# Foldable camera quadcopter drone

**Who and why**
- Travellers and small film crews want steady aerial pictures from a drone that fits in a camera bag.
- We supply it to a large camera maker, which sells it under its own name and reopens our price every year.
- Volume: 300,000 a year.

**What it must do**
- Hover for 0.7 h on one battery, at about 90 W.
- Give thrust of at least 2.5 times its weight, for wind.
- Keep the picture steady and level at 40° of bank. Look straight down, 60° up and 20° to each side.
- Sense obstacles all round and below.
- Unfold, and change battery, by hand without tools.

**Limits**
- 720 g ready to fly.
- Folded, without propellers: 230 x 125 x 105 mm.
- An unfolded arm, pushed on past its open position with 25 N at the rotor, must not bend for good.
- If a camera mount tears, the cameras stay on the aircraft.
- Dry weather, -10 to 40 °C, including standing switched on in the sun.
- The battery must pass the UN 38.3 transport tests.

**Must fit**
- The customer's 221 mm quick-release propellers, 26 g for four.
- The customer's two camera modules: wide, 15 x 15 x 18 mm, 6 g; telephoto, 14 x 15.6 x 26 mm, 11 g.
- The customer's charging hub, 14.76 V nominal. The battery is charged outside the aircraft.
- A USB-C plug with a 12.35 x 6.5 mm grip, and a microSD card.

**Making and price**
- Factory cost: 230 US dollars at most, with battery, without camera modules.
- We make small consumer electronics and have our own toolroom.
- Line staff are trained on the job: no filing, shimming or matching of parts.
- Tools must pay for themselves within a year.

The designer's answer:

## What the rotors load

At 720 g each rotor carries 0.72 × 9.81 / 4 = 1.77 N. I expect a front rotor to need 0.035 N m in hover and a rear one 0.025, as the camera makes the nose heavy. The chosen motor peaks at 0.115 N m. Thrust follows torque, so a rotor can pull 1.77 × 0.115 / 0.03 = 6.8 N. I size arms and hinges for that, and check them against the 25 N push.

## Four arms round a battery

The battery is the heaviest item, so it lies in a tunnel along the middle. One frame forms the tunnel and carries all four hinges; shells close it. The rotors stand 298 mm apart in front and 267 mm behind, with about 235 mm between the pairs. That leaves about 14 mm between the 221 mm discs.

| Choice | Taken | Alternative | Why it loses |
|---|---|---|---|
| Rear fold | under the body and forward, arm turned over | level, beside the front arm | 62 mm waist + 2 × (7 mm shank + 24 mm motor) = 124 mm before any gap; the limit is 125 |
| Steadying | three driven axes | fixed camera, cropped picture | at 40° of bank a 4:3 picture keeps 38 % of its area, and it cannot look down |
| Holding an arm open | sprung face cam | hand latch | one more action on each arm |
| Arm | moulded nylon | carbon tube with bonded ends | more pieces and a bonding job on each arm; the price rules it out |

The front arms swing 110° back along the flanks. The rear ones turn 176°, so their propellers hang below, away from the front arms.

## Hinges that stay tight

In each root a sliding cam is pressed onto a fixed one. At both ends of travel its teeth still rest on a ramp, so the spring pushes the arm onto its stop. In front, 60 N on a ramp of 1 mm in 14° gives 60 × 0.001 / 0.244 = 0.25 N m without friction. At 2.5 times weight a front rotor, leaning 7°, turns its arm toward folded with 0.0875 + 5.2 N × sin 7° × 0.129 m = 0.17 N m. At the motor's peak it is 0.22, so the margin there is thin. Past 0.25 N m the arm only leaves its stop. To fold, it must push the cam up the last 0.6 mm of the ramp, where the spring presses with 60 N + 0.6 mm × 39 N/mm = 83 N: 83 × 0.001 / 0.244 = 0.34 N m, half as much again as the motor's peak gives.

**Front.** The spring also holds the arm against a 12 mm PTFE washer, up to 60 N × 6 mm = 0.36 N m. Hover asks 1.77 × 0.035 / 0.03 × 129 mm = 0.27. Above 2.8 N of thrust the arm lifts and takes up its play. To stay seated at 2.5 times weight it needs 5.2 N × 129 mm / 6 mm = 112 N of spring. That stays open: if flight tests show shake or wear, the spring must grow.

**Rear.** Full thrust acts 60 mm out along the hinge axis and tilts the hub with 0.41 N m. Six disc springs in series pull the hub toward an 18.9 mm disc with about 115 N; the cam's spring pushes back with 2.4 mm × 13.6 N/mm = 33 N. With the 82 N left, tipping takes 82 × 9.1 mm = 0.75 N m. With four discs the scatter, mostly errors of length, could take 35 N off the pull; at the 80 N left, tipping takes 0.43, barely enough. Six share the same errors and lose about 35 × 4 / 6 = 23 N, which leaves about 90 N: (90 − 33) × 9.1 mm = 0.52 N m. A much taller stack would push the pin's head into the battery. In flight the disc takes the tilt, not the pin.

**The 25 N push.** The front stop spans 4 to 9 mm from the axis. Bearing between its outer edge and its middle, it puts 330 to 470 N sideways on the 2.5 mm pin. That bends it to 530 to 760 MPa. Hence hardened steel there; the rear pins stay soft. On a rear arm the push tilts the hub with 25 × 60 mm = 1.5 N m and lifts it off its disc, and the pin must then hold about 200 N.

## Drives

| Axis | Needs | Has |
|---|---|---|
| Rotor | 0.035 N m hover; 0.09 at 2.5 times weight | 0.05 rated, 0.115 peak |
| Pan, roll | about 0.001 N m | 0.005 rated |
| Tilt | about 0.001 N m | 0.0025 rated |

All are direct: no gears to buy, and no backlash in the picture. At 900 rpm/V a rotor motor gives 0.0106 N m/A, so rated torque takes 4.7 A and leaves 4.7² × 0.27 Ω = 6 W in the windings, under the propeller's wash. Two 683 bearings carry each shaft.

## Keeping vibration out of the picture

The camera head weighs about 59 g. Each millimetre off balance costs 0.6 mN m, so two steel plates in its back bring it onto the tilt axis.

The camera assembly, about 101 g, hangs on four silicone dampers. At an estimated 0.75 N/mm each it bounces at √(3000 / 0.101) / 2π = 27 Hz. Hover is near 4,800 rpm, 80 Hz, and about an eighth of that passes. Two pins hang free in 4.5 mm holes in the ceiling; their 5.2 mm heads catch the assembly after 2 mm if a damper tears.

## Battery, heat and sight

Four pouch cells in series give 14.76 V and 4 × 3.69 × 4.241 = 62.6 Wh. Ribs in front and ledges behind stop the cells, which keeps them off the board in a crash. Two buttons, pressed 1.4 mm, free the pack.

Processor and radio make up to 6 W. They lie under a finned plate, and a blower drives air out through the flanks and the tail, as there is no wash on the ground. Four 200° cameras at the upper corners look round the aircraft; a module in the belly looks down.

## Pieces

| Pieces | Material | Process | What it asks |
|---|---|---|---|
| Middle frame | PA6-GF30 | injection moulded | slides for tunnel and flanks; hinge holes drilled in a jig |
| Arms and wire covers | PA6-GF30 | injection moulded | open wire channel, cover welded on |
| Shells, nose, legs | PC-ABS | injection moulded | walls about 1.2 mm, draft |
| Battery case and cap | PC-ABS V0 | injection moulded | long drafted core |
| Hinge cams | stainless 420 | metal injection moulded, hardened | ramps need no machining |
| Front pins; rear and catch pins | stainless 420; 304 | headed; front ones hardened and ground | plain round form |
| Camera arms and housing, motor bases, bells | aluminium A380 | die-cast | bearing and motor seats cut afterwards |
| Camera plate | aluminium 5052-H32 | stamped | one bent tongue |
| Dampers | silicone | moulded | lips that fold through a hole |

At 300,000 a year, tools with slides cost less than machining. Rotor stators and magnets, the camera's motors, bearings, cells, sensors, inserts and screws are bought.

## Wires through moving joints

Each arm carries three motor wires, two light wires and an antenna lead. They pass beside the hinge pin, into a channel in the shank. Camera looms run through the hollow shafts of the pan and roll motors and a hollow trunnion on the tilt axis, with slack at each.

## Assembly and service

1. Complete each arm with motor, foot and wires; hinge it to the frame.
2. Fit the power and satellite boards, then liner and nose.
3. Hang the camera assembly, fit the catch pins, close the top.
4. Fit blower and main board from below. Its sockets face down, in reach until the belly goes on.
5. Slide in the battery.

The pan and roll motors have unevenly spaced screws and the tilt motor a lug and a key, so each goes in one way only. An arm's motor wires are soldered to the power board and its antenna plugs in under the main board, so changing an arm means opening top and belly and desoldering.

## Check against the brief

The model below has neither of these changes yet: lighter pieces, larger cells. Both hold up its release, for the brief's limits.

| Target | Verdict |
|---|---|
| 720 g | Missed on present estimates. The budget is 694 g + 26 g of propellers; the pieces add up to about 750 + 26 = 776 g. Frame, shells, arms and heat sink must lose 56 g; where they can spare it under the 25 N push and the 6 W of heat has to be worked out |
| 0.7 h hover | Missed narrowly: 62.6 Wh / 90 W = 41.7 min, with no reserve; about 37 min at 776 g. The cells must hold 0.7 × 90 / 14.76 = 4.27 Ah, within the 720 g; the 90 W is still to be measured, and what landing reserve does the buyer want on top? |
| Thrust 2.5 times weight | To be tested; motor torque suffices |
| Folded size | Met: about 205 x 110 x 93 mm, within 230 x 125 x 105 |
| Camera angles | Met by the axes: 50° roll, 135° down, 70° up, 27° to each side, against 40, 90, 60 and 20°. Whether the nose shades the telephoto's upper edge at 60° up is to be tested |
| Steady picture | To be tested |
| 25 N push | To be tested; I expect the front pin to yield between 30 and 40 N, and a rear hub lifts off its disc. Whether the insert that holds its pin bears the 200 N has to be worked out |
| Torn mount | To be tested under shock; the two catch pins are there for it |
| Sensing all round and below | Four 200° views, 90° apart, overlap all round, and one module looks down; detection is to be tested |
| Unfolding and battery by hand | Met: a front cam takes 0.34 N m / 0.129 m = 2.6 N at the rotor before friction, and a rear one has a softer spring; each button takes about 8 N |
| Heat, cold, UN 38.3 | To be tested |
| Modules, charging hub | Modules met: both are drawn in the housing at full size. Voltage met: 4 × 3.69 = 14.76 V. Does the hub's plug suit our six-way blade socket? The buyer must say |
| USB-C and card | The opening, 14.4 x 8.2 mm, takes both; plugging in is to be tested |
| Propellers | Clear each other by 14 mm; their catch is to be tested |
| 230 dollars | Not costed; moulded arms, plain hinges and direct drives serve it. Quotes must also show whether the tools pay back within a year |
| No filing, shimming or matching | None in the assembly steps; a pilot build must confirm it |

Mass comes first: it also sets the flight time.

design.py (build123d, millimetres) builds the pieces and their assembly, and ends with product, the parts list, where each made piece names the folder of its shop programs. Its other words: bodies: what moves as one, the first standing still; joins: how the copies of a body hold; joints: a tree, each at 0 in the pose drawn; after: joints that move first; holds_by: the pair that keeps a setting, or hand, or load; lifted: off the floor for this move; stops: copies that meet at the end of a range; followers: pushed along until they touch; springs: their two ends; cables: drawn only; order: each copy with the way it comes from, and how far; show: about six seconds of the product at work; comes_out: pulls right out; yearly: how many are made in a year; spec: the ratings, loads, sizes and flows of such a product; drives: what moves each axis; tools: tool points with their payload; balances: it walks, flies, swims or balances. Part 1 of 4:

FILE: design.py
"""Folding camera quadcopter of the 720 g class, unfolded and without propellers.

Body pieces are drawn in the body's frame: x forward along the battery tunnel, y to the left, z up from the belly.
Handed pieces are drawn for the left side; symmetric shells are drawn as a left half and mirrored.
"""

import math
from functools import cache

from build123d import *


# ---- Mouldings and screws
WALL, DRAFT, SEAM = 1.2, 0.6, 0.1
SHUT_OFF, ROOT_R = 3.2, WALL / 2  # the lean of edges where the halves of a mould meet, and the round in inside corners
TAPPING, PILOT, CLEAR, HEAD_ROOM, BOSS = 1.7, 1.35, 1.9, 3.5, 3.8
PRESS, BOND = 0.01, 0.03  # interference of the bearings in their seats, play of a bonded shaft
M16, M2, INSERT_D, INSERT_L = 1.6, 2, 3, 3  # ISO metric threads, M2 x 3 heat-set insert

# ---- Hull. For each x, the left half of the section as (y, z): belly edge, crease, cheek, shoulder, brow, waist low,
# waist high, flank top, scoop, ridge, valley, crown
PITCH, BELLY_Z = 6, 19
HULL = {
    -66: [(16, 3), (25, 12), (30, 21), (31, 30), (29, 35), (26, 38), (26, 53), (29, 56), (28, 59), (24, 60.5), (18, 57.5), (0, 57.5)],
    -58: [(17, 1), (29, 12), (35, 20), (35.5, 30), (33.5, 35), (27, 38.5), (27, 53), (32.5, 57.5), (31.5, 67), (26, 70.5), (19, 65.3), (0, 65.5)],
    -48: [(17, 0), (27.5, 14), (33, 27), (38, 30), (36.5, 35), (28, 39), (28.3, 53), (34.5, 57.5), (34, 67), (26.5, 72.5), (19, 70), (0, 70.5)],
    -37: [(17.5, 0), (30, 20), (30.3, 29), (37, 30.5), (35, 35), (29, 39), (29.5, 53), (33, 57.5), (32.5, 66), (26, 73), (19, 71), (0, 71.7)],
    -26: [(18, 0), (30, 20), (30.3, 31), (33, 33), (32.5, 36), (30, 40), (30.3, 53), (31.7, 58.5), (31, 68), (25, 73.5), (18, 71.7), (0, 72.3)],
    -17: [(18, 0), (30, 20), (30.3, 32), (30.4, 34.5), (30.4, 37), (30.6, 42), (31.1, 53), (30.9, 61), (27.5, 66), (23.5, 70.5), (17, 72.3), (0, 73)],
    22: [(18, 0), (30.5, 20), (30.7, 26), (30.8, 32), (31, 40), (31.4, 48), (32, 54), (31.8, 59), (26.8, 66.3), (24, 71), (17, 74), (0, 75)],
    36: [(20, 0), (28.5, 11), (30, 22), (31.2, 32), (31.5, 42), (32.3, 49), (33.9, 54), (33.7, 59.5), (25.8, 66.3), (25.2, 74.8), (18, 74.5), (0, 75)],
    44: [(22, 0), (26.5, 3), (28, 22), (32.7, 32), (33, 44), (33.3, 50), (35, 55), (34.3, 66), (27.2, 68.3), (26.3, 75.8), (18, 74.3), (0, 74.7)],
    51: [(22, 1.3), (26.3, 4.3), (27.5, 20), (34.7, 30), (35.1, 45), (34, 51), (36, 55), (35.2, 68), (32.5, 73.5), (27, 76.3), (18, 73.7), (0, 74)],
    64: [(22, 4), (26.3, 7), (27.5, 19), (37.3, 28), (38, 47), (34, 51), (36.5, 55), (35.7, 67), (33, 73), (27, 76), (18, 72.7), (0, 73)],
    76: [(22, 7), (26, 10), (27, 19), (32, 28), (33.5, 45), (33, 50), (36.5, 55), (35.7, 66), (33, 72.5), (27, 75.5), (18, 71.7), (0, 72)],
    86: [(20, 8), (23, 11), (24, 20), (26, 32), (29, 45), (32, 50), (36, 55.5), (35.3, 66), (32.5, 71.5), (27, 74.7), (18, 70.7), (0, 71)],
    98: [(20, 8), (22, 11), (23, 20), (24, 34), (26, 47), (30, 52), (35.2, 56.5), (34.7, 66), (32, 70.5), (27, 73.5), (18, 69.3), (0, 69.6)],
    117: [(18, 8), (19, 11), (20, 20), (21, 36), (22, 50), (27, 55), (32, 59), (31.6, 66), (30, 68.5), (26, 71), (18, 66), (0, 66.3)],
}
HULL_ROUNDS, FLANK_TOP = (5, 2, 4, 2.5, 4, 4, 5, 2, 2, 5, 7), 8
# Side view (x, z, corner radius) and the 45 degree corners that carry the four fisheye lenses
PROFILE = [(-47, -4), (41, -4), (44, -1), (69, 5, 8), (72.5, 20, 15), (73.2, 42.5), (78, 44), (96, 50), (112, 56, 2), (114, 63, 3), (108, 80), (-56, 80),
           (-63.5, 42, 30), (-63, 17, 15)]
EYE_Z, FRONT_EYE, REAR_EYE, EYE_TURN = 63.5, (109, 29.3), (-52, 30), 45
BEZEL_D, BEZEL_H, BEZEL_SPIGOT, EYE_D, EYE_BARREL = 15.6, 2.5, 10.4, 11.8, 8
# Seams in side view: over and under the middle frame, and behind the nose cap
TOP_SEAM = [(120, 58), (25, 58), (-17, 60), (-31, 61), (-34.5, EYE_Z), (-55.5, EYE_Z), (-56.5, 58.2), (-80, 58.2)]
LOW_SEAM_Z, LOW_SEAM_RISE, NOSE_X = 20, (29, 39), 96
PANEL_X, PANEL_Y, PANEL_GROOVE = 25, 16.5, (0.5, 0.3)
BROW_SEAM = (-50, 30.3)  # a groove from the tail to this x, at this height
FLANK_SCREWS = [(-36.5, 31.2, 60.3), (12.5, 30, 53)]
VENT_X, VENT_PITCH, VENT_W, VENT_LEAN, VENT_Z = -32.5, 8.3, 5.6, 5.6, (9.1, 17.2)
FILTER, FILTER_AT = (30, 10.4, 0.8), (-18.6, 24.55, 13.2)
SKID = [(-49.2, 2.6), (-44, -4.2), (-31, -4.2), (-24.5, -0.8), (-13, -0.8), (-6.5, 2.6)]
SKID_Y, SKID_W, PAD = 16, 4.8, (11, 3, 0.8)
BELLY_CORNERS, TOP_CORNERS = [(-55.4, 24.5, 9.7), (-36, 23.2, 11.4), (70.1, 29.8, 23.7)], [(-50.3, 26.6, 70.5)]  # rounded inside the shells
PORT_Y, PORT_Z = 7.2, (3.4, 11.6)  # takes the 12.35 x 6.5 grip of a USB-C plug, and under it an 11 x 1 microSD card
DOOR_Y, DOOR_LIP, DOOR_T, NAIL_RECESS = 11.2, 1.2, 0.9, (3.2, 5, 0.7)
TETHER_AT, TETHER, TETHER_BARB, DOOR_TRAVEL = (-9.6, 9), (1, 1.6), (3, 2.5), 10  # y and z; wide and high; high and long

# ---- Inside the body
TUNNEL_X, TUNNEL_Y, TUNNEL_Z, DECK_Y = (-64, 50), 22.3, (18, 57), 20.8
RIBS_X, END_WALL = (-27, -5, 24), [(22.3, 18.2), (23.2, 33.5)]
GATE_ROOM, HOUSING_TOP = (9, 0.4), 36.3  # a dimple in the end wall clears the gate of the battery's case
GUARD_X, GUARD_T = (-37.6, RIBS_X[-1]), 1.3  # side walls that keep the rising cables off the battery
BAY_X, BAY_Y, CEILING_Z = 57.5, 24.1, 61.5
BELLY_SCREWS, BELLY_SCREW_Z = [(-49.5, 18.5), (34, 18.5)], 9
MAIN_SCREWS, MAIN_Z, BOARD_T = [(-30, 15), (24, 15)], 5.5, 1.2
SINK_Z, SINK_Y, FIN_X, FIN_TOP, FIN_PITCH = 9.9, 18, (-24, 29.8), 17, 3.2
CHIP_X, RADIO_X, CHIP, GAP_PAD, PAD_GAP = 8, -27, (15, 1.6), 1, 0.75
FAN_X, FAN, FAN_EAR_Y, FAN_EAR_T = 42, (24, 6.5), 14.5, 1.5
FAN_Z = SINK_Z + WALL - 1  # the outlet's sill is level with the sink's plate, which parts it from the intake
POWER_SCREWS, SATELLITE_SCREWS, UPPER_Z = [(2, 17), (49, 17)], [(-43.5, 11.5), (-20.5, 11.5)], 61
PLUG_X, PLUG_Y, PLUG_Z, IMU_X, IMU = 50.4, 8, 51, -9.5, (10, 14, 5)
IMU_POST = (IMU_X, IMU[1] / 2 + 2.6)  # a bumper on each side of the soft-mounted module
LINER_SCREWS, ROOF_SCREW = [(76, 28.5), (89, 28.5)], (63, 19.5)
SENSOR_X, SENSOR_STEP, SENSOR_LENS, SENSOR_WINDOW, SENSOR_FOOT = -4, 19, 7, (13, 6), (3, 9, 22.5)
POWER_BOARD, MAIN_BOARD, SATELLITE_BOARD, PATCH = (-2, 54.6, 21), (-52, 28, 18.5), (-47, -17, 15), (18, 4)  # rear x, front x, half width
MAIN_PLUGS = {  # x and side; all sockets lie on the underside, in reach until the belly goes on
    "rear left camera": (-22.5, 1), "gimbal drives": (-12.5, 1), "tele camera": (-1.8, 1), "wide camera": (7.6, 1), "front left camera": (16.4, 1),
    "rear right camera": (-22.5, -1), "satellite": (-15, -1), "inertial": (-8.4, -1), "ground sensor": (4, -1), "front right camera": (16.4, -1),
}
PLUG_ROW, LINK_Y, BLOWER_Y, RISER_X, CARD_X = 14.5, -3, 7.5, (-31.5, 20.5), -52
ANTENNA_PLUGS = [(x, side * y) for x, y in ((-31, 9), (-36.3, 10.6), (-41.6, 10.6)) for side in (1, -1)]
ANTENNA, MOTOR_PADS, LINK_X, PLUG_PITCH = (24, 3.4, 1), [(38.5, 12.4), (12.5, 12.4)], 25.5, 2.4

# ---- Battery
PACK_X, PACK_PLAY, PACK_WALL, CAP_Z = (-57, 49.7), 0.25, 1, (12, 58)
CAP_FACE = [(-59.5, 10), (-66.5, 27, 30), (-66.8, 46, 30), (-62, 60)]
CAP_CORNERS = [(-59.6, 9, 13.1), (-62, 9, 56.9), *((-65, 13.5, z) for z in (26.5, 47.5))]  # rounded inside: under and over the face, round the bosses
WING_X, WING_Y, WING_Z, LEAD_IN = -44, 26.6, (39.3, 52), (2, 0.7)
RUNNER_Y, RUNNER, CAP_PLAY = 14, (1.6, 0.17), 0.5  # the pack slides on two runners
LATCH_X, LATCH_Y, LATCH_Z, LATCH, LATCH_TRAVEL, BARB = -51.5, 28.3, 45.6, (12.6, 8.4), 1.4, (7.8, 1.25)
LATCH_DISH = (1.1, 0.2)  # rim and depth
KEY_X, KEY_Y, KEY_Z, KEY, KEY_STEM, LIGHTS_Y = -65.55, 10, 36.5, (9.6, 6.6), 4.7, (-1, -6, -11, -16)
CELL, CELL_X, PACK_BOARD_X, PACK_BOARD, PACK_SCREWS = (93, 38, 7.8), -52.5, -58.6, (38, 28), [(15.5, 26.5), (15.5, 47.5)]
KEY_WEB, CELL_PADS = (3.3, 0.6), {-17: (25, 20, 3), 16: (20, 20, 2.5)}  # the foam is squeezed by a quarter, and lets the cells swell by a tenth
END_PAD, BARRIER, STOP_X, STOP_RIBS_Y, STRAP_Z = (36, 29, 1.5), (38, 32, 0.8), 42.4, (PLUG_Y + 0.55, 15), (29, 37)
LEDGE_T, LEDGE_PLAY, LEDGE_STAYS_Y, LEDGE_STAY = 1, 0.3, (3, 9, 15), 2.5  # the cells' rear stop, in the cap
SOCKET_L, SOCKET_FLANGE, THERMISTOR = 6.3, 1.1, (25, 3.6, 0.5)
PACK_LANDS, THERMISTOR_LANDS = (11.4, 16.2, 32.4), (8, 47.8)  # y of plus, y of minus and z of the straps on the board; y and z

# ---- Folding hinges: a face cam on the frame, a sliding cam and a spring in the arm's root
FRONT_PIVOT, FRONT_TILT, FRONT_SWEEP, FRONT_FOLD = (59.5, 30.5, 33.4), 9, 68.7, 110
REAR_PIVOT, REAR_TILT, REAR_SWEEP, REAR_BEND, REAR_FOLD = (-46.3, 30.7, 20.3), (-1.7, 5), -24.6, 155.2, 176
BARREL_D, BARREL_H, HUB_D, HUB_L, SHANK_S = 12.4, 11.4, 19.2, 12.3, 7.2
JOURNAL, HINGE_BORE, HINGE_PIN, FLANGE_T, LUG_T, UPPER_LUG_T, REAR_WALL = 7.3, 7.4, 2.5, 1.1, 3.5, 1.6, 3.4
CAM_RISE, CAM_RAMP, CAM_TOOTH, CAM_REST, CAM_TRACK, SLIDER_T, SLIDER_KEYS = 1, 14, 10, 0.4, (4.6, 7), 1, (8.8, 2, 4)
FRONT_CAM_S, REAR_CAM_S, REAR_INSERT_S = 1.2, 2.9, 8
PIN_LAND, PIN_BOSS, FORK_PLAY, THRUST_DISC = HINGE_PIN + 0.03, (4.36, 3.5), 0.15, (18.9, 0.6)
MOTOR_LEAD, LEAD_WAY, LEAD_DIP = 2.7, 3.7, 35  # the rear lead dips under the battery as it enters the body
FRONT_EARS, REAR_EAR_R, REAR_EAR_TURN, REAR_SECTOR = (7.3, -2.5), 7.05, 45, 75
SHOULDER_Z, OPEN_SHOULDER, FOLDED_SHOULDER, REAR_STOP = 7.9, (4, 9), (6, 10), (14, 3)  # the front stops' spans along the arm; the rear stop's degrees and height
PIN_HEAD, PIN_KEY, PIN_RELIEF, PIN_COLLAR = (5.2, 1.5), (1.5, 1), (1.5, 0.6), (3.1, 2.5)  # 1.5 mm hexagon socket
COLLAR_ROOM = (3.2, 0.8)  # in the rear cam's spigot
FRONT_SPRING = dict(wire=1.1, outer=6.8, active_coils=2, free_length=7.9, fitted_length=6.4)
REAR_SPRING = dict(wire=0.9, outer=6.9, active_coils=2.2, free_length=8.1, fitted_length=5.7)
# A front arm's spring holds it flat on its washer up to 0.36 N m. Six disc springs in series draw a rear hub onto its thrust disc with 115 N, which holds
# it flat up to 0.7 N m, so that its pin is only pulled; the rotor's full thrust tilts it with 0.4 N m
WASHER, DISC_SPRING, DISCS = (6.4, 12, 0.5), (3.2, 6, 0.3, 0.34), 6  # PTFE washer M6; DIN 2093, 0.45 high when free

# ---- Arms. For each x along the arm: (front y, rear y), (bottom z, top z), (lean, edge bevel)
FRONT_SHANK = {
    1: [(-5.5, 5.4), (0.5, 11.1), (0, 0.8)], 8: [(-8, 2.8), (0.4, 11.2), (0.05, 1.2)], 16: [(-9.2, -1.3), (-0.3, 11.2), (0.2, 1.9)],
    26: [(-9.4, -2.6), (-2.7, 10.7), (0.27, 2.2)], 66: [(-9.4, -2.6), (-7.2, 6.1), (0.27, 2.2)], 106: [(-9.4, -2.6), (-11.7, 1.5), (0.27, 2.2)],
    114: [(-10.4, -1.6), (-12.4, 0.3), (0.12, 1.8)], 123: [(-14.2, 2.2), (-12.4, -0.2), (0, 1.2)],
}
REAR_SHANK = {
    -2: [(-3.6, 3.6), (-8.3, 8.3), (0.1, 2.4)], 10: [(-3.8, 3.8), (-10, 8.8), (0.3, 2.4)], 50: [(-3.8, 3.8), (-14.3, 2.1), (0.3, 2.4)],
    86: [(-3.8, 3.8), (-18.2, -3.9), (0.3, 2.4)], 102: [(-4, 4), (-19.8, -5.6), (0.03, 2)], 112: [(-4.7, 4.7), (-20, -5.7), (0, 1.6)],
    122: [(-8.2, 8.2), (-20, -5.5), (0, 1.2)],
}
FRONT_SEAT, FRONT_SEAT_ROLL, FRONT_SPLIT = (129.4, -6, -3), -7, -10.8
REAR_SEAT, REAR_SPLIT = (127, 0, -6.7), -5
POD_D, SEAT_T, NUB_X = 23.6, 1.5, 92
FRONT_COVER, REAR_COVER, COVER_T, COVER_MARGIN = (13, 114), (11.5, 98), 1, 0.7
FRONT_STUD, REAR_STUD, STUD_D = (63, -4.8, 1.7), (95.7, 1.1, -9.8), 1.7  # where the covers are gated, inside the channel and beside the wires
# Front leg and rear tip cap. For each depth under the pod's seam, the poles of half the outline; the leg leans by LEG_LEAN in x and y
LEG_SHAPE = {
    0: [(-18, 3.2), (-14, 4.7), (-9.5, 7.6), (-4.9, 11.8), (4.9, 11.8), (11.8, 4.9)],
    3: [(-13, 2.4), (-11.4, 4.1), (-8, 6.4), (-3.6, 9.8), (4.8, 9.8), (10.9, 4.6)],
    6.5: [(-8.6, 1.9), (-8.4, 3.7), (-6.4, 5.2), (-2.6, 6.2), (4.6, 6.2), (9.7, 4)],
    9.5: [(-7.6, 1.8), (-7.5, 3.5), (-5.6, 4.7), (-2.2, 4.9), (3.6, 4.9), (8.1, 3)],
    13: [(-7.2, 1.7), (-7.1, 3.4), (-5.3, 4.4), (-2, 4.5), (3.2, 4.5), (5.6, 2.3)],
    42.4: [(-5.3, 1.1), (-5.2, 2.3), (-3.8, 2.9), (-1.4, 3), (1.4, 3), (2.8, 1.5)],
    44.4: [(-4.6, 0.8), (-4.5, 1.8), (-3.3, 2.3), (-1.4, 2.4), (1, 2.4), (2.1, 1.2)],
}
CAP_SHAPE = {
    0: [(-24.8, 4), (-14, 4.3), (-9.5, 7.6), (-4.9, 11.8), (4.9, 11.8), (11.8, 4.9)],
    5.5: [(-25.1, 3.8), (-14, 4), (-9, 6.6), (-4.3, 10.2), (4.3, 10.2), (10.9, 4.6)],
    8.8: [(-25.3, 2.4), (-14, 2.8), (-8.5, 5.6), (-3.8, 7.6), (3.8, 7.6), (10.2, 4.2)],
}
LEG_LEAN, LEG_SCREWS, CAP_SCREW = 0.3, [(3.2, 10.1, 1.2), (1.2, -10.5, 4)], (-6.7, 3.6)
FOOT, BUMP = [(-6, 4.8, 11.2, 12), (-16.8, 4.4, 6.6, 10), (-18, 4.4, 4.8, 8.2)], [(-8.18, -25.5, 8, 5), (-9.7, -25.5, 6.4, 4)]  # z, middle x, length, width
LENS, LENS_SPIGOT, LIGHT_BOARD = (9.4, 6.4, 1), (7.2, 4.8, 1.4), (7, 4.6, 0.8)

# ---- Rotor motors, from the arm's seat upward
BELL_D, BELL_Z, BASE_D, BASE_T, SHAFT_D, SHAFT_TOP, SHAFT_HEAD = 24, (10.9, 15.5), 23.4, 2.9, 3, 24.5, (3.8, 2.6)
MOTOR_SCREW_R, TUBE_D, TUBE_TOP, STATOR_D, STATOR_Z, MAGNET_D, MAGNET_Z, HUB_TOP = 6.8, 9, 10.4, 20, (4.4, 10.4), 22.7, (4.2, 10.7), 13.6
SLEEVE_TOP, SHAFT_COLLAR, WINDING = 12.3, 3.3, 1.2
SPOKES, BAYONET, BAYONET_TOOTH = (0, 120, 240), (-52, -20), (7, 0.5)
SPOKE_Z, NOSE_D, SHAFT_END, WIRE_HOLE_R = 11.9, 4.2, -1.6, 8.6
ROTOR_BEARING, IDLER_BEARING, CLIP = (3, 7, 3), (4, 9, 4), (1.9, 4.5, 0.5)  # 683, 684, DIN 6799
PROP_SPRING = dict(wire=0.5, outer=4.4, active_coils=4, free_length=9.5, fitted_length=round(SHAFT_TOP - SHAFT_HEAD[1] - HUB_TOP, 1))
LATCH_SPRING = dict(wire=0.45, outer=4.4, active_coils=3, free_length=7.6, fitted_length=5.3)

TILT_X, TILT_Z, PAN_LEAN, PAN_POSE, ROLL_POSE = 105, 15, 15, 24, -5
PAN_RANGE, ROLL_RANGE, TILT_RANGE = 27, 50, (-70, 135)
CAMERA_FACE, CAMERA_X, CAMERA_R = [(12.3, -19.5), (16.2, 19.5)], (-18, -9, 18), 4.5
WINDOWS = [[(11.3, 1.2), (13.2, 16.3)], [(9.7, -16.6), (11, -1.2)]]
TELE, WIDE = (2, 8.7, 13.4), (0, -8.9, 10)  # y, z, aperture
RING_D, RING_Y, RING_BORE, CAP_T, TRUNNION, SWING = 20.4, (17.2, 23.6), 17, 1.1, 4, 27.3
COLLAR_D, GLASS_T = 17.6, 0.7
GIMBAL_MOTOR, GIMBAL_SCREW_R, LINK_T, LINK_WEB, WIRE_WAY, LOOM_WAY = (18, 6.5), 5.5, 2.6, 1.2, 3, (2.4, 1)
GIMBAL_SCREW_TURN, SPIGOT, TILT_LUG, TILT_KEY = 130, (4, 1.2), (2.4, 0.9), (1, 2.5)  # each motor goes in one way round only
TILT_MOTOR_Y, IDLER_Y, TRUNNION_Y, TELE_BLOCK, WIDE_BLOCK = (18.4, 22.7), (18, 22), 13, (14, 15.6, 26), (15, 15, 18)
WEIGHT = (14, 17, 2.66)  # two of them bring the head's centre of mass back to the tilt axis
ARM_HOLE, YOKE_HOLE, BUSH_BORE, TRUNNION_BORE, LINER_BORE = -11, (-6.9, 0, 3), 2.5, 3, 2.2  # slit sleeves line the holes once the cables are through
CAMERA_SCREWS, CAMERA_TAP = [(12.2, 15.4), (10.3, -7)], (3.6, 5)  # thread and drill depth
DAMPERS, PLATE_T, TONGUE, PLATE_FRONT, HARNESS_X = [(81, 15), (104.5, 12.6)], 1.52, (9.5, 8.2, 7), (110.8, 11.5), 90
DAMPER_NECK, DAMPER_BORE, DAMPER_WALL, DAMPER_BULGE = 4.2, 2.8, 0.6, 0.65  # 0.75 N/mm each in 30 Shore A: 27 Hz, against the rotors' 80
CATCH, CATCH_HOLE, CATCH_GAP, CATCH_COLLAR = (92, 14), 4.5, 2, 1  # two pins hang free in the ceiling, and catch the gimbal if a damper tears

# ---- Places in the body's frame
BODY = Pos(0, 0, BELLY_Z) * Rot(0, -PITCH, 0)
FRONT_HINGE = Pos(*FRONT_PIVOT) * Rot(0, FRONT_TILT, 0)
FRONT_ARM = FRONT_HINGE * Rot(0, 0, FRONT_SWEEP)
REAR_ROOT = Pos(*REAR_PIVOT) * Rot(*REAR_TILT, 0) * Rot(0, 0, REAR_SWEEP)
HINGE_WALL, HUB = Pos(*REAR_PIVOT) * Rot(0, 0, REAR_SWEEP), Rot(-90, 0, 0)
SHANK = Pos(0, SHANK_S, 0) * Rot(0, 0, REAR_BEND)
REAR_HINGE, REAR_ARM = REAR_ROOT * HUB, REAR_ROOT * SHANK
FRONT_MOTOR = Pos(*FRONT_SEAT) * Rot(FRONT_SEAT_ROLL, 0, 0)
LEG = Pos(*FRONT_SEAT[:2], FRONT_SPLIT)
CAP = Pos(*REAR_SEAT) * Pos(0, 0, REAR_SPLIT)
LEG_AXIS = Rot(-math.degrees(math.atan(LEG_LEAN)), math.degrees(math.atan(LEG_LEAN / math.hypot(1, LEG_LEAN))), 0)
LEG_LENS = LEG_AXIS * Pos(9.6, 0, -2.2) * Rot(0, 90 + 17, 0)  # wholly under the pod's seam
CAP_LENS = Pos(10.4, 0, -5) * Rot(0, 90 + 11, 0)
EYES = [Plane((*at, EYE_Z), x_dir=(0, 0, 1), z_dir=(way * math.sin(math.radians(EYE_TURN)), math.cos(math.radians(EYE_TURN)), 0)).location
        for at, way in ((FRONT_EYE, 1), (REAR_EYE, -1))]
PAN_Z, ROLL_X = SWING + 1 + LINK_T, -SWING - LINK_T
PAN_AXIS = Pos(TILT_X, 0, TILT_Z) * Rot(0, -PAN_LEAN, 0)
PAN_SEAT = PAN_AXIS * Pos(0, 0, PAN_Z + GIMBAL_MOTOR[1])
BEND_X, _, PLATE_Z = (PAN_SEAT * Pos(TONGUE[0], 0, 0)).position
PAN = PAN_AXIS * Rot(0, 0, PAN_POSE) * Rot(0, PAN_LEAN, 0)
ROLL = PAN * Rot(ROLL_POSE, 0, 0)
SLIDER_S = CAM_REST + CAM_RISE + 0.05
SPRING_S = SLIDER_S + SLIDER_T
SLOT_H = BARREL_H + WASHER[2]
REAR_SPIGOT, FRONT_INSERT_S = REAR_WALL + 0.15, SLOT_H + UPPER_LUG_T
REAR_PIN_S = -REAR_SPIGOT - DISCS * DISC_SPRING[3]
FRONT_PIN_L, REAR_PIN_L = LUG_T + FLANGE_T + FRONT_INSERT_S, REAR_INSERT_S - REAR_PIN_S
CATCH_PIN_L = round(CEILING_Z + WALL + CATCH_GAP - PLATE_Z - PLATE_T, 1)
WING_INSIDE, PACK_BOARD_Z = WING_Y - 1.25, (PACK_SCREWS[0][1] + PACK_SCREWS[1][1]) / 2
LEDGE_X = CELL_X - (STOP_X - CELL_X - CELL[0])
TAPER, LEAN = (math.tan(math.radians(angle)) for angle in (DRAFT, SHUT_OFF))


# ---- Sketches and features that many pieces share

def outline(points, r=0):
    """A polygon in XY; a corner takes its own radius (x, y, r) or r."""
    turn = sum(a[0] * b[1] - b[0] * a[1] for a, b in zip(points, [*points[1:], points[0]]))
    face = Face(Wire.make_polygon([p[:2] for p in (points if turn > 0 else points[::-1])]))
    for p in points:
        if radius := p[2] if len(p) > 2 else r:
            face = face.fillet_2d(radius, [face.vertices().sort_by_distance((p[0], p[1], 0))[0]])
    return face


def inset(points, by):
    """The polygon drawn in on all sides."""
    turn = math.copysign(1, sum(a[0] * b[1] - b[0] * a[1] for a, b in zip(points, [*points[1:], points[0]])))
    moved = []
    for a, c, b in zip([points[-1], *points], points, [*points[1:], points[0]]):
        m, n = (Vector(p[1] - q[1], q[0] - p[0]).normalized() * turn for p, q in ((a, c), (c, b)))
        step = (m + n) * (by / (1 + m.dot(n)))
        moved.append((c[0] + step.X, c[1] + step.Y, *(max(r - by, 0.3) for r in c[2:])))
    return moved


def oblong(length, width, x=0, y=0):
    return [(x + i * length / 2, y + j * width / 2) for i, j in ((-1, -1), (1, -1), (1, 1), (-1, 1))]


def symmetric(half):
    """A polygon from its half on the + side of the first coordinate."""
    return [*half, *((-p[0], *p[1:]) for p in half[::-1])]


def polar(r, angle):
    return r * math.cos(math.radians(angle)), r * math.sin(math.radians(angle))


def sector(r0, r1, a0, a1):
    arcs = [Edge.make_three_point_arc(*(polar(r, a) for a in (a0, (a0 + a1) / 2, a1))) for r in (r1, r0)]
    return Face(Wire([*arcs, *(Edge.make_line(polar(r0, a), polar(r1, a)) for a in (a0, a1))]))


def upright(points, z0, z1, draft=0, r=0):
    """An outline drawn from z0 to z1, narrowing on its way by the draft."""
    face = points if isinstance(points, Face) else outline(points, r)
    face = face if face.normal_at().Z > 0 else -face
    way = (0, 0, abs(z1 - z0))
    solid = Solid.extrude_taper(face, way, draft) if draft else Solid.extrude(face, way)
    return Pos(0, 0, z0) * (solid if z1 > z0 else solid.mirror(Plane.XY))


def across(points, y0, y1, draft=0, r=0):
    """A side view (x, z) drawn from y0 to y1."""
    return Plane.XZ * upright(points, -y0, -y1, draft, r)


def along(points, x0, x1, draft=0, r=0):
    """A section (y, z) drawn from x0 to x1."""
    return Plane.YZ * upright(points, x0, x1, draft, r)


def brick(x0, x1, y0, y1, z0, z1, draft=0, r=0):
    return upright([(x0, y0), (x1, y0), (x1, y1), (x0, y1)], z0, z1, draft, r)


def turned(profile, r=0):
    """A half section (radius, z) revolved about Z."""
    return Solid.revolve(Plane.XZ * outline(profile, r), 360, Axis.Z)


def post(x, y, d, z0, z1, draft=0):
    """A round boss or hole of diameter d at z0, narrowing toward z1 by the draft."""
    return Pos(x, y, 0) * turned([(0, z0), (d / 2, z0), (d / 2 - abs(z1 - z0) * math.tan(math.radians(draft)), z1), (0, z1)])


def ring(bore, d, z0, z1):
    return turned([(bore / 2, z0), (d / 2, z0), (d / 2, z1), (bore / 2, z1)])


def screw_boss(x, y, root, top, depth=4.5):
    """A drafted boss from root to top, and its pilot hole for a thread-forming screw."""
    way = math.copysign(1, top - root)
    return post(x, y, BOSS + 2 * TAPER * abs(top - root), root, top, DRAFT), post(x, y, PILOT, top + way, top - way * depth)


def facing(at, way):
    """A place whose z axis points that way."""
    return Plane(at, z_dir=way).location


def edges_at(part, points):
    return [part.edges().sort_by_distance(at)[0] for at in points]


def both(points):
    return [(x, side * y) for x, y in points for side in (1, -1)]


def whole(half):
    return half.fuse(half.mirror(Plane.XZ), glue=True)


def between(table, count):
    """The table's rows at even steps of x, on curves that pass through them and never overshoot."""
    xs, rows = list(table), [[v for p in row for v in p] for row in table.values()]
    rates = [[(v - u) / (x1 - x0) for u, v in zip(a, b)] for a, b, x0, x1 in zip(rows, rows[1:], xs, xs[1:])]
    slopes = [rates[0], *([2 * p * q / (p + q) if p * q > 0 else 0 for p, q in zip(a, b)] for a, b in zip(rates, rates[1:])), rates[-1]]
    for i in range(count):
        x = xs[0] + (xs[-1] - xs[0]) * i / (count - 1)
        k = min(sum(x >= s for s in xs) - 1, len(xs) - 2)
        h = xs[k + 1] - xs[k]
        t = (x - xs[k]) / h
        row = [(1 + 2 * t) * (1 - t) ** 2 * a + t * (1 - t) ** 2 * h * p + t * t * (3 - 2 * t) * b + t * t * (t - 1) * h * q
               for a, b, p, q in zip(rows[k], rows[k + 1], slopes[k], slopes[k + 1])]
        yield x, list(zip(row[::2], row[1::2]))


def curve(poles):
    """The quadratic spline that these poles pull on; it starts and ends on the outer two."""
    spans = len(poles) - 2
    return Edge.make_bspline(poles, [0, 0, *range(spans + 1), spans, spans], 2)


def eased(points, rounds):
    """Poles for a polyline whose corners are blended over about these lengths."""
    poles = [points[0]]
    for a, c, b, r in zip(points, points[1:], points[2:], rounds):
        before, after = (c + (p - c) * (0.42 * math.tanh(r / 0.42 / (p - c).length)) for p in (a, b))
        poles += [before, c, after]
    return [*poles, points[-1]]


# ---- The body's skin

@cache
def hull(wall=0.0, drawn=False):
    """The left half of the hull, or of its room inside a wall. drawn: the room never widens downward, so that one core leaves it upward."""
    rows = [[Vector(x, 0, row[0][1]), *(Vector(x, y, z) for y, z in row)] for x, row in between(HULL, 62)]
    sections = []
    for before, row, after in zip([rows[0], *rows], rows, [*rows[1:], rows[-1]]):
        normals = [Vector(0, a.Z - b.Z, b.Y - a.Y).normalized() for a, b in zip(row, row[1:])]
        points = []
        for p, p0, p1, m, n in zip(row, before, after, [Vector(0, 0, 1), *normals[:-1], Vector(0, 0, -1)], [Vector(0, 0, 1), *normals[1:], Vector(0, 0, -1)]):
            slope = max(abs((p1 - p0).dot(side)) for side in (m, n)) / (p1.X - p0.X)
            points.append(p + (m + n) * (wall * math.hypot(1, slope) / (1 + m.dot(n))))
        if drawn:
            points[FLANK_TOP].Y = min(points[FLANK_TOP].Y, points[FLANK_TOP - 1].Y + 6) - 0.2
            points[FLANK_TOP + 1].Y = points[FLANK_TOP].Y + 0.15
            for k in range(FLANK_TOP - 1, 1, -1):
                points[k].Y = min(points[k].Y, points[k + 1].Y - 1.5 * TAPER * (points[k + 1].Z - points[k].Z))
        poles = eased(points, HULL_ROUNDS)
        poles.insert(-1, points[-1] + Vector(0, 6, 0))
        sections.append(Wire([curve(poles), Edge.make_line(poles[-1], poles[0])]))
    return Solid.make_loft(sections)


def corners(wall=0.0):
    """What is cut off the upper corners to seat the lens bezels."""
    front, rear = (eye * Pos(0, 0, -BEZEL_H - wall) for eye in EYES)
    return [front * brick(-20, 20, -20, 20, 0, 20), rear * Rot(0, -1, 0) * brick(WING_Z[0] + 4 - EYE_Z, 20, -20, 20, 0, 20)]


@cache
def skin(wall=0.0, drawn=False):
    with BuildPart() as half:
        add(hull(wall, drawn))
        add(Solid.make_loft([(Plane.XZ.offset(-y) * outline(inset(PROFILE, wall + by))).outer_wire() for y, by in ((-1, 0), (45, 0.8))], ruled=True), mode=Mode.INTERSECT)
        add(corners(wall), mode=Mode.SUBTRACT)
    return half.part


def low_seam():
    """The seam under the middle frame: along the belly's crease, then up to the underside of the front hinge's lug."""
    lug = lambda x: (x, FRONT_PIVOT[2] - 1.3 - (x - FRONT_PIVOT[0]) * math.tan(math.radians(FRONT_TILT)))
    return [(-80, LOW_SEAM_Z), (LOW_SEAM_RISE[0], LOW_SEAM_Z), lug(LOW_SEAM_RISE[1]), lug(120)]


def lowered(line, by):
    return [(x, z - by) for x, z in line]


def tunnel(play=0.0, x0=TUNNEL_X[0], x1=TUNNEL_X[1], r=0):
    """The battery tunnel between two x, drawn in by play; it tapers toward the nose. r rounds all edges but the mouth's."""
    by = play + (x0 - TUNNEL_X[0]) * TAPER
    room = along(symmetric([(TUNNEL_Y - by, TUNNEL_Z[0] + by), (TUNNEL_Y - by, TUNNEL_Z[1] - by)]), x0, x1, DRAFT)
    return room.fillet(r, room.edges().sort_by(Axis.X)[4:]) if r else room


def battery_room(x0):
    """The tunnel as the frame has it, with round corners and the dimple in its end."""
    wide, deep = GATE_ROOM
    return tunnel(x0=x0, r=ROOT_R).fuse(Plane.YZ * post(0, sum(TUNNEL_Z) / 2, wide, TUNNEL_X[1] - deep, TUNNEL_X[1] + deep, 30))


def roof_z(x):
    return TUNNEL_Z[1] + 1.1 - (x - TUNNEL_X[0]) * TAPER


def floor_z(x):
    return TUNNEL_Z[0] - 1.1 + (x - TUNNEL_X[0]) * TAPER


def guard():
    """A side wall of the tunnel, with the stock that the tunnel takes off it."""
    plan = [*((x, DECK_Y - 1) for x in GUARD_X), *((x, TUNNEL_Y + GUARD_T - (x - TUNNEL_X[0]) * TAPER) for x in GUARD_X[::-1])]
    return upright(plan, floor_z(GUARD_X[0]), TUNNEL_Z[1] + 1, DRAFT) & across([(x, z(x)) for z, xs in ((floor_z, TUNNEL_X), (roof_z, TUNNEL_X[::-1])) for x in xs], 0, 30)


def plug_stay():
    """An angle on the tunnel's end wall; the battery's plug leans on it."""
    x0, x1, y = TUNNEL_X[1] + 0.5, POWER_BOARD[1] - 0.3, PLUG_Y + 0.3
    return upright([(x0, y), (x1, y), (x1, y - 3), (x1 + 1.8, y - 3), (x1 + 1.8, y + 1.8), (x0, y + 1.8)], END_WALL[0][1], PLUG_Z + 3, DRAFT)


def end_wall():
    x, (y, low), top = TUNNEL_X[1], END_WALL[0], roof_z(TUNNEL_X[1]) - 0.2
    with BuildPart() as wall:
        add([along([(0, low), *END_WALL, (y, top), (0, top)], x - 1, x + 2) & brick(x - 0.6, x + 1.65, -5, 40, 17, 58, DRAFT), plug_stay()])
        fillet(wall.edges().filter_by_position(Axis.X, x + 1, x + 2).filter_by_position(Axis.Y, PLUG_Y, PLUG_Y + 3).sort_by(SortBy.LENGTH)[-2:], ROOT_R)
    return wall.part


def eye_bore():
    return EYES[1] * post(0, 0, BEZEL_SPIGOT + SEAM, 0, -8.2)


def cap_recess():
    """Room for the battery's cap in the tail."""
    return along(symmetric([(TUNNEL_Y - 2.5, CAP_Z[0] - CAP_PLAY), (TUNNEL_Y + 0.3, LOW_SEAM_Z - 1), (TUNNEL_Y + 0.3, CAP_Z[1] + 0.3)]), -70, PACK_X[0] + 0.2, DRAFT)


def bay(x):
    return brick(x, 130, -1, BAY_Y + 0.5, 70, 20, DRAFT)


# ---- Body

def drilled(part, holes):
    """The part with holes (place of the mouth, diameter, depth) that end in the drill's point."""
    with BuildPart() as done:
        add(part)
        add([mouth * turned([(0, -0.3), (d / 2, -0.3), (d / 2, depth - 0.3 * d), (0, depth)]) for mouth, d, depth in holes], mode=Mode.SUBTRACT)
    return done.part


def flank_pilots():
    return [(facing((x, side * (y - 1), z), (0, -side, 0)), PILOT, 5) for x, y, z in FLANK_SCREWS for side in (1, -1)]


@cache
def top_shell_moulding():
    width, depth = PANEL_GROOVE
    panel = [(-80, -5), (PANEL_X, -5), (PANEL_X, PANEL_Y, 5), (-80, PANEL_Y - 2)]
    with BuildPart() as groove:
        add(upright(panel, 55, 80))
        add(upright(inset(panel, width), 54, 81), mode=Mode.SUBTRACT)
        add(skin(depth), mode=Mode.SUBTRACT)
    tabs = [brick(x - 2.7, x + 2.7, y - 5.2, y - 1, 76, z - 2.2, DRAFT) for x, y, z in FLANK_SCREWS]
    tabs += [brick(x - 3, x + 3, y - 1.7, y, 76, 56.5, DRAFT) for x, y in ((-11, 29.2), (44, 32.5), (82, 33.8))]  # locating tongues
    boss, pilot = screw_boss(*ROOF_SCREW, 76, CEILING_Z + WALL)
    with BuildPart() as inside:
        add([*tabs, boss])
        add(hull(WALL / 2), mode=Mode.INTERSECT)
    with BuildPart() as half:
        add(skin())
        add(across([(NOSE_X, TOP_SEAM[0][1]), *TOP_SEAM[1:], (-80, 90), (NOSE_X - 32 * TAPER, 90)], -1, 50), mode=Mode.INTERSECT)
        add(groove.part, mode=Mode.SUBTRACT)
        add(skin(WALL), mode=Mode.SUBTRACT)
        add(inside.part)
        add([eye_bore(), pilot], mode=Mode.SUBTRACT)
        fillet(edges_at(half, TOP_CORNERS), ROOT_R)
    return whole(half.part)


def make_top_shell():
    return drilled(top_shell_moulding(), flank_pilots())


def nose_opening():
    """The front end of the gimbal's bay."""
    return upright([(80, -1), (111, -1), (111, 15), (100, BAY_Y), (80, BAY_Y + 20 * LEAN)], 40, 58)


@cache
def nose_cap_moulding():
    x, y = LINER_SCREWS[1]
    seat = (EYES[0] * Pos(0, 0, -BEZEL_H - WALL / 2)).position
    lean = math.sin(math.radians(EYE_TURN))
    ear = upright([(x - 2.5, y - 2.2), (x - 2.5, y + 2.2), (NOSE_X + 0.5, y + 4.9), (NOSE_X + 0.5, y + 5.7), (NOSE_X + 4, y + 5.3), (NOSE_X + 7.3, y + 1.9),
                   (NOSE_X + 1, y + 1.7), (NOSE_X + 1, y - 2.35)], 55, 65)
    with BuildPart() as half:
        add(skin())
        add(brick(NOSE_X + SEAM, 130, -1, 50, 30, 90), mode=Mode.INTERSECT)
        add([skin(WALL), nose_opening()], mode=Mode.SUBTRACT)
        with BuildSketch(Plane.YZ.offset(seat.X)):
            with Locations((seat.Y, EYE_Z)):
                Ellipse((BEZEL_SPIGOT + WALL + SEAM) * lean / 2, BEZEL_SPIGOT / 2 + 0.3)
        extrude(amount=9, both=True, mode=Mode.SUBTRACT)
        add(ear & along(oblong(30, WALL + 2 * (104 - x) * TAPER - 0.04, y, CEILING_Z - WALL / 2), 104, 80, DRAFT))
    return whole(half.part)


def ear_holes():
    return [(facing((x, y, CEILING_Z + 0.1), (0, 0, -1)), CLEAR, 2.4) for x, y in both(LINER_SCREWS[1:])]


def make_nose_cap():
    return drilled(nose_cap_moulding(), ear_holes())


def hinge_holes():
    """The left side's holes for both hinges, drilled after moulding: (place of the mouth, diameter, depth)."""
    up, inward = FRONT_HINGE * Pos(0, 0, -LUG_T), REAR_HINGE * Rot(180, 0, 0)
    return [
        *((up * Pos(side * FRONT_EARS[0], FRONT_EARS[1], 0), PILOT, LUG_T + 1) for side in (1, -1)),
        (up, JOURNAL + 0.1, LUG_T + 3),
        (FRONT_HINGE * Pos(0, 0, FRONT_INSERT_S + INSERT_L + 0.3) * Rot(180, 0, 0), INSERT_D, INSERT_L + 0.3),
        (FRONT_HINGE * Pos(0, 0, SLOT_H), HINGE_PIN + 0.1, UPPER_LUG_T + 1.5),
        *((inward * Pos(*polar(REAR_EAR_R, side * REAR_EAR_TURN), 0), PILOT, REAR_WALL + 2) for side in (1, -1)),
        (inward * Pos(REAR_EAR_R + 0.2, 0, 0) * Rot(LEAD_DIP, 0, 0) * Pos(0, 0, -1.2), LEAD_WAY, REAR_WALL + 5),
        (inward, JOURNAL + 0.1, REAR_WALL + 3.5),
    ]


def latch_notch():
    """Room for the battery's wing, with a flared mouth."""
    (long, by), low, top, end = LEAD_IN, WING_Z[0] - 0.45, WING_Z[1] + 0.45, WING_X + 0.45
    edge = [(-70, 5 * by), (-60, 0), (end - long, 0), (end, -by)]
    return across([*((x, low - out) for x, out in edge), *((x, top + out) for x, out in edge[::-1])], 40, DECK_Y - 1, DRAFT)


def brow_groove():
    """The seam line round the rear shoulder."""
    (x, z), (width, depth) = BROW_SEAM, PANEL_GROOVE
    return across([(-70, z - width / 2), (x, z - width / 2), (x, z + width / 2), (-70, z + width / 2)], TUNNEL_Y, 45) - skin(depth)


def shoulder(span, side, turn):
    """In plan, the front arm's front (0) or rear (1) face near its top, with the arm turned so far."""
    face = [Vector(x, ys[side] - lean * (SHOULDER_Z + 0.5 - sum(zs) / 2) + (side - 0.5) * SEAM)
            for x, (ys, zs, (lean, _)) in between(FRONT_SHANK, 123) if span[0] <= round(x) <= span[1]]
    return [tuple(p.rotate(Axis.Z, turn))[:2] for p in face]


def arm_slot():
    """The slot between the lugs of a front hinge. Over the wires it narrows to two shoulders, which stop the arm open and folded."""
    rear, front = shoulder(FOLDED_SHOULDER, 1, FRONT_SWEEP + FRONT_FOLD)[::-1], shoulder(OPEN_SHOULDER, 0, FRONT_SWEEP)
    low = [(-7.2, -4.4), (-7, -9), (9, -9), (9.4, 0.5), (11.6, 3.6)]
    high = [(-13, -1.3), *rear[:-1], (-6.5, rear[-1][1]), (-6.4, -9), (front[0][0] - 0.2, -9), *front]
    draft, r = 23 * TAPER, BARREL_D / 2 + 0.1
    wedge = lambda top: across([(-25, -FORK_PLAY - draft), (20, -FORK_PLAY - draft), (20, top + draft), (-25, top + draft)], 15, -8, DRAFT)
    seat = along([(-10, SLOT_H), (r, SLOT_H), (r + 3, SLOT_H + 0.6), (-10, SLOT_H + 0.6)], -r, r)  # flat for the washer, with a lead-in
    plan = lambda inner: upright([(-21.5, 2), *inner, (19, 9), (19, 14), (-21.5, 14)], -1, SLOT_H + 1)
    return FRONT_HINGE * (wedge(SHOULDER_Z) & plan(low)).fuse((wedge(SLOT_H + 0.05) & plan(high)) - seat)


def hinge_housing():
    """The room behind a rear hinge, cored from below."""
    return upright([(-60.8, 15), (-60.8, 29.5), (-58.6, 32.5), (WING_X + 1, 25.4), (WING_X + 1, 15)], 15, 37,
                   DRAFT) & along([(10, 10), (40, 10), (40, 25), (28, HOUSING_TOP), (10, HOUSING_TOP)], -70, -40)


def housing_front():
    """What lies behind the leaning edge of the housing's window."""
    return across([(-75, 10), (WING_X + (HOUSING_TOP - 10) * LEAN, 10), (WING_X - LEAN, HOUSING_TOP + 1), (-75, HOUSING_TOP + 1)], 17, 45)


def hub_recess():
    """Room for a rear arm's hub under the shoulder, cored from below."""
    r = HUB_D / 2 + 0.5
    return [REAR_ROOT * across([(-r - 2, -16), (r + 2, -16), (r, r, r - 0.3), (-r, r, r - 0.3)], 0, 16),
            HINGE_WALL * upright([(-5, 0.9), (8.5, 0.9), (8.5, 7), (1, 5.2), (-5, 2.6)], 2, 13.6, 1)]


def flank_holes():
    return [facing(at, (0, 1, 0)) * turned([(0, -1.6), (CLEAR / 2, -1.6), (CLEAR / 2, 0), (HEAD_ROOM / 2, 0), (HEAD_ROOM / 2, 4), (0, 4)]) for at in FLANK_SCREWS]

@cache
def frame_moulding():
    """The left half of the middle frame, as it leaves the mould."""
    (x0, x1), (z0, z1) = TUNNEL_X, TUNNEL_Z
    lugs = upright([(36, 33), (51, BAY_Y - 1), (80, BAY_Y - 1), (80, 45), (36, 45)], 15, 60, DRAFT) & FRONT_HINGE * brick(-40, 30, -20, 20, -30, FRONT_INSERT_S)
    ribs = [brick(x - 0.9, x + 0.9, 17, 40, floor_z(x), roof_z(x) - 0.05, DRAFT) for x in (*RIBS_X, x1 + 0.6)]
    with BuildPart() as room:
        add(skin(WALL, drawn=True))
        add([lugs, housing_front(), brick(-75, WING_X + 0.3, 17, 45, 10, WING_Z[1] + 1.5, DRAFT),
             brick(WING_X - 1, WING_X + 1.75, WING_Y - 1.1, 45, 20, WING_Z[1] + 1.4, DRAFT)], mode=Mode.SUBTRACT)
        add([*ribs, *(brick(x - 3.2, x + 3.2, y - 1.5, 40, 18, z + 2.6, DRAFT) & brick(-80, 80, 0, 50, z - 42, 70) for x, y, z in FLANK_SCREWS)], mode=Mode.SUBTRACT)
        add(HINGE_WALL * brick(-12, 11.6, -REAR_WALL - 0.05, 15, -0.6, 16, DRAFT), mode=Mode.SUBTRACT)
        add(Pos(*(FRONT_HINGE * Pos(0, 0, SLOT_H + 2)).position) * post(0, 0, 6.6, -3, 2.8, 3), mode=Mode.SUBTRACT)
    roof = [screw_boss(x, y, roof_z(x) - 0.5, UPPER_Z, 5.5) for x, y in (*POWER_SCREWS, *SATELLITE_SCREWS)]
    floor = [screw_boss(x, y, floor_z(x) + 0.5, z) for places, z in ((BELLY_SCREWS, BELLY_SCREW_Z + WALL), ([(FAN_X, FAN_EAR_Y)], FAN_Z + FAN_EAR_T)) for x, y in places]
    floor += [screw_boss(x, y, floor_z(x) + 0.5, SINK_Z + WALL, 5.2) for x, y in MAIN_SCREWS]
    bay_bosses = [(boss & skin(WALL / 2), pilot) for boss, pilot in (screw_boss(x, y, 42, top, 5.2) for (x, y), top in zip(LINER_SCREWS, (CEILING_Z, CEILING_Z - WALL)))]
    with BuildPart() as half:
        add(skin())
        add(across([*low_seam()[:3], (NOSE_X, low_seam()[3][1] + 3.8), (NOSE_X, 48), (NOSE_X - 10 * TAPER, TOP_SEAM[0][1] - SEAM),
                    *lowered(TOP_SEAM[1:], SEAM)], -1, 50), mode=Mode.INTERSECT)
        add(room.part, mode=Mode.SUBTRACT)
        add([bay(BAY_X - 4.5), eye_bore(), brow_groove()], mode=Mode.SUBTRACT)
        # the rear hinge's housing, cored from below, and its wall
        add(hinge_housing(), mode=Mode.SUBTRACT)
        add(HINGE_WALL * (brick(-12, 12, -REAR_WALL - 0.3, 1.2, 0, -11, DRAFT) & across([(-10.7, 11), (-10.55, -10.6, 10.4), (10.55, -10.6, 10.4), (10.7, 11)], -5, 5)))
        add(hub_recess(), mode=Mode.SUBTRACT)
        # the battery tunnel, and bosses for all that it carries
        add([across([(PACK_X[0], z(PACK_X[0]) + k), (x1 + 1, z(x1 + 1) + k), (x1 + 1, z(x1 + 1)), (PACK_X[0], z(PACK_X[0]))], 0, DECK_Y)
             for z, k in ((roof_z, -1.5), (floor_z, 1.5))])
        add([end_wall(), *(brick(x - 0.9, x + 0.9, 17, 25.5, floor_z(x), LOW_SEAM_Z + 0.5, DRAFT) for x in RIBS_X),
             brick(-56, WING_X, 17, 24, WING_Z[1] + 1, roof_z(WING_X) - 0.1, DRAFT), guard(),
             post(*IMU_POST, 3.6, roof_z(IMU_X) - 0.5, EYE_Z - SEAM, 2), *(boss for boss, _ in (*roof, *floor, *bay_bosses))])
        add(FRONT_HINGE * upright([(-9.8, -6.1), (9.8, -6.1), (9.8, -0.3), (6, 1.8), (-6, 1.8), (-9.8, -0.3)], -1, -LUG_T, 10))
        add([battery_room(-75), cap_recess(), latch_notch(), arm_slot()], mode=Mode.SUBTRACT)
        add([brick(x1 - 8, x1 + 3, -2, PLUG_Y + 0.7, 62, PLUG_Z - 3.5, DRAFT), post(67.2, 26.8, LEAD_WAY, 52, 39),
             *(pilot for _, pilot in (*roof, *floor, *bay_bosses))], mode=Mode.SUBTRACT)
        add(flank_holes(), mode=Mode.SUBTRACT)
        tall = half.edges().filter_by_position(Axis.Y, TUNNEL_Y, 40).filter_by(lambda edge: abs((edge @ 1 - edge @ 0).Z) > 30)
        fillet([edge for x in RIBS_X for edge in tall.filter_by_position(Axis.X, x - 1, min(x + 1, GUARD_X[1]))], ROOT_R)  # the ribs' roots
    return half.part


@cache
def make_middle_frame():
    with BuildPart() as half:
        add(frame_moulding())
        for place, d, depth in hinge_holes():
            add(place * post(0, 0, d, -0.3, depth), mode=Mode.SUBTRACT)
    return whole(half.part)


def vents(by=0.0):
    """Three slanted air outlets in the flank, drawn in by so much."""
    low, high = VENT_Z
    return [across(inset([(x, low), (x + VENT_W, low), (x + VENT_W + VENT_LEAN, high), (x + VENT_LEAN, high)], by), 29.5, 21, 1, 1.4)
            for x in (VENT_X + k * VENT_PITCH for k in range(3))]


def tail_x(z):
    """Where the tail's sloping face lies at that height."""
    (x0, z0), (x1, z1) = PROFILE[0], PROFILE[-1][:2]
    return x0 + (x1 - x0) * (z - z0) / (z1 - z0)


def tail_slab(outer, inner):
    """What lies between two distances from the tail's sloping face."""
    low, top = PROFILE[0][1], PROFILE[-1][1]
    return across([(tail_x(z) - out, z) for z, out in ((low, outer), (low, inner), (top, inner), (top, outer))], -20, 20)


def port_outline(y, below, top):
    return symmetric([(y, PORT_Z[0] - below, 1 + below), (y, top)])


def tail_openings():
    """The port's mouth, the hole for the door's tether, the recess for a nail, and the air outlets beside them."""
    wide, high, deep = NAIL_RECESS
    outlets = [along([(side * y, z) for y, z in ((13.5, 6), (16.5, 6), (21.5, 10.4), (13.5, 10.4))], -65, -52.7, 1, 0.9) for side in (1, -1)]
    return [along(port_outline(PORT_Y, 0, CAP_Z[0] + 1), -65, -50.5), along(oblong(TETHER[0] + 0.3, TETHER[1] + 0.3, *TETHER_AT), -65, -53.5),
            along(oblong(wide, high, DOOR_Y - 0.2, sum(PORT_Z) / 2), -65, -45, r=1) & tail_slab(12, -deep), *outlets]


def behind_mouth():
    """What lies behind the leaning line on the mouth's edge where the mould parts."""
    return across([(BAY_X, 0), (68, 0), (68 + 80 * LEAN, 40), (BAY_X, 40)], -2, 30)


def bay_mouth():
    y, low, turn = BAY_Y + 0.55, -10, 12
    relief = brick(65, 80, 10, y - (turn - low) * TAPER, turn, 40, -DRAFT) & behind_mouth()  # behind that line the edge is drafted the other way
    return brick(BAY_X + 1.8, 130, -1, y, low, 40, DRAFT).fuse(relief)


def hub_notch():
    """Room for the wall of a rear hinge; it opens upward."""
    r = HUB_D / 2 + 1.5
    side = across([(-r, -r - 0.4, r - 0.2), (r, -r - 0.4, r - 0.2), (r + 0.3, 9), (-r - 0.3, 9)], -10, 13)
    return HINGE_WALL * (side & along([(-10, 10), (-10, -4), (-4.75, -4), (-4.75 + 9 * LEAN, -13), (11.5, -13), (11.5 + 23 * LEAN, 10)], -15, 15))


def lead_notch():
    """Where a rear arm's leads pass the wall behind its hinge."""
    return HINGE_WALL * across([(4.4, 0), (4.7, -7.4), (9.9, -7.4), (10.2, 0)], -3, -8)


def belly_holes():
    return [Pos(x, y, 0) * turned([(0, -2), (HEAD_ROOM / 2 + 0.25, -2), (HEAD_ROOM / 2 + 0.05, BELLY_SCREW_Z), (CLEAR / 2, BELLY_SCREW_Z), (CLEAR / 2, 12),
                                   (0, 12)]) for x, y in BELLY_SCREWS]


def skid_core():
    return brick(-43, -31, SKID_Y - 0.7, SKID_Y + 0.7, 2, -2.6, 2)


def bottom_shell(stock=0.0):
    """stock: what the mould leaves on the edges of the vents."""
    wells = [post(x, y, HEAD_ROOM + 2.6, -1, BELLY_SCREW_Z + WALL, 1) for x, y in BELLY_SCREWS]
    with BuildPart() as room:
        add(skin(WALL))
        add([*wells, HINGE_WALL * brick(-12.6, 12.6, -5.95, 14, -22, -4, DRAFT), brick(70, 80, 20, 45, 10, 40, DRAFT)], mode=Mode.SUBTRACT)
    with BuildPart() as half:
        add(skin())
        add(across([*lowered(low_seam(), SEAM), (120, -10), (-80, -10)], -1, 50), mode=Mode.INTERSECT)
        add(across(SKID, 0, 30, r=0) & brick(-60, 0, SKID_Y - SKID_W / 2, SKID_Y + SKID_W / 2, 2.6, -5, 5.5))
        add(room.part, mode=Mode.SUBTRACT)
        add([bay_mouth(), cap_recess(), hub_notch(), lead_notch()], mode=Mode.SUBTRACT)
        add([skid_core(), *vents(stock)], mode=Mode.SUBTRACT)
        add(belly_holes(), mode=Mode.SUBTRACT)
        add([upright(oblong(SENSOR_WINDOW[0] + 0.6, SENSOR_WINDOW[1] + 0.6, SENSOR_X), -1, 2, r=2.7),
             *(post(SENSOR_X + k * SENSOR_STEP, 0, SENSOR_LENS + 0.6, -1, 2) for k in (1, -1))], mode=Mode.SUBTRACT)
        fillet(edges_at(half, BELLY_CORNERS), ROOT_R)
    with BuildPart() as shell:
        add(whole(half.part))
        add(tail_openings(), mode=Mode.SUBTRACT)
    return shell.part


def make_bottom_shell():
    return bottom_shell()


@cache
def make_nose_liner():
    top, y, wall = CEILING_Z + WALL, BAY_Y - 0.15, 1.5
    with BuildPart() as room:
        add(brick(BAY_X + wall, 130, -15, y - 1.55, 4, CEILING_Z, DRAFT))
        fillet(room.edges().sort_by(Axis.Z)[4:], wall / 2)
    with BuildPart() as half:
        add(brick(BAY_X, 125, -10, y, top, 4.6, DRAFT))
        add(room.part, mode=Mode.SUBTRACT)
        add(across([(50, 3), (66, 6.4, 8), (71.3, 20, 15), (72.8, 41), (79, 42.2), (96, 45.3, 2), (99.5, CEILING_Z - 0.5), (112, CEILING_Z - 0.5), (112, 70),
                    (50, 70)], 0, 30), mode=Mode.INTERSECT)
        add(upright([(99, 30), (99, 20), (109, 15), (109, -1), (130, -1), (130, 30)], 50, 70), mode=Mode.SUBTRACT)
        add([brick(x - 2.8, x + 2.8, y - 1, ear + 2.5, CEILING_Z, top, r=1) for x, ear in LINER_SCREWS])
        add([along([(k - 1.2, 3), (k + 1.2, 3), (k + 0.9, 15.5), (k - 0.9, 15.5)], BAY_X - 1, BAY_X + 3) for k in (2, 6, 10, 14)], mode=Mode.SUBTRACT)  # air inlet
        add(along([(y - 2.6, 4), (y + 1, 4), (y + 1, 7.6)], BAY_X - 1, 80), mode=Mode.SUBTRACT)
        add([*(post(x, y, CLEAR, 55, 65) for x, y in (*LINER_SCREWS, ROOF_SCREW)), *(post(x, y, DAMPER_NECK, 55, 65) for x, y in DAMPERS),
             post(*CATCH, CATCH_HOLE, 55, 65), post(HARNESS_X, 0, 8, 55, 65)], mode=Mode.SUBTRACT)
    return whole(half.part)
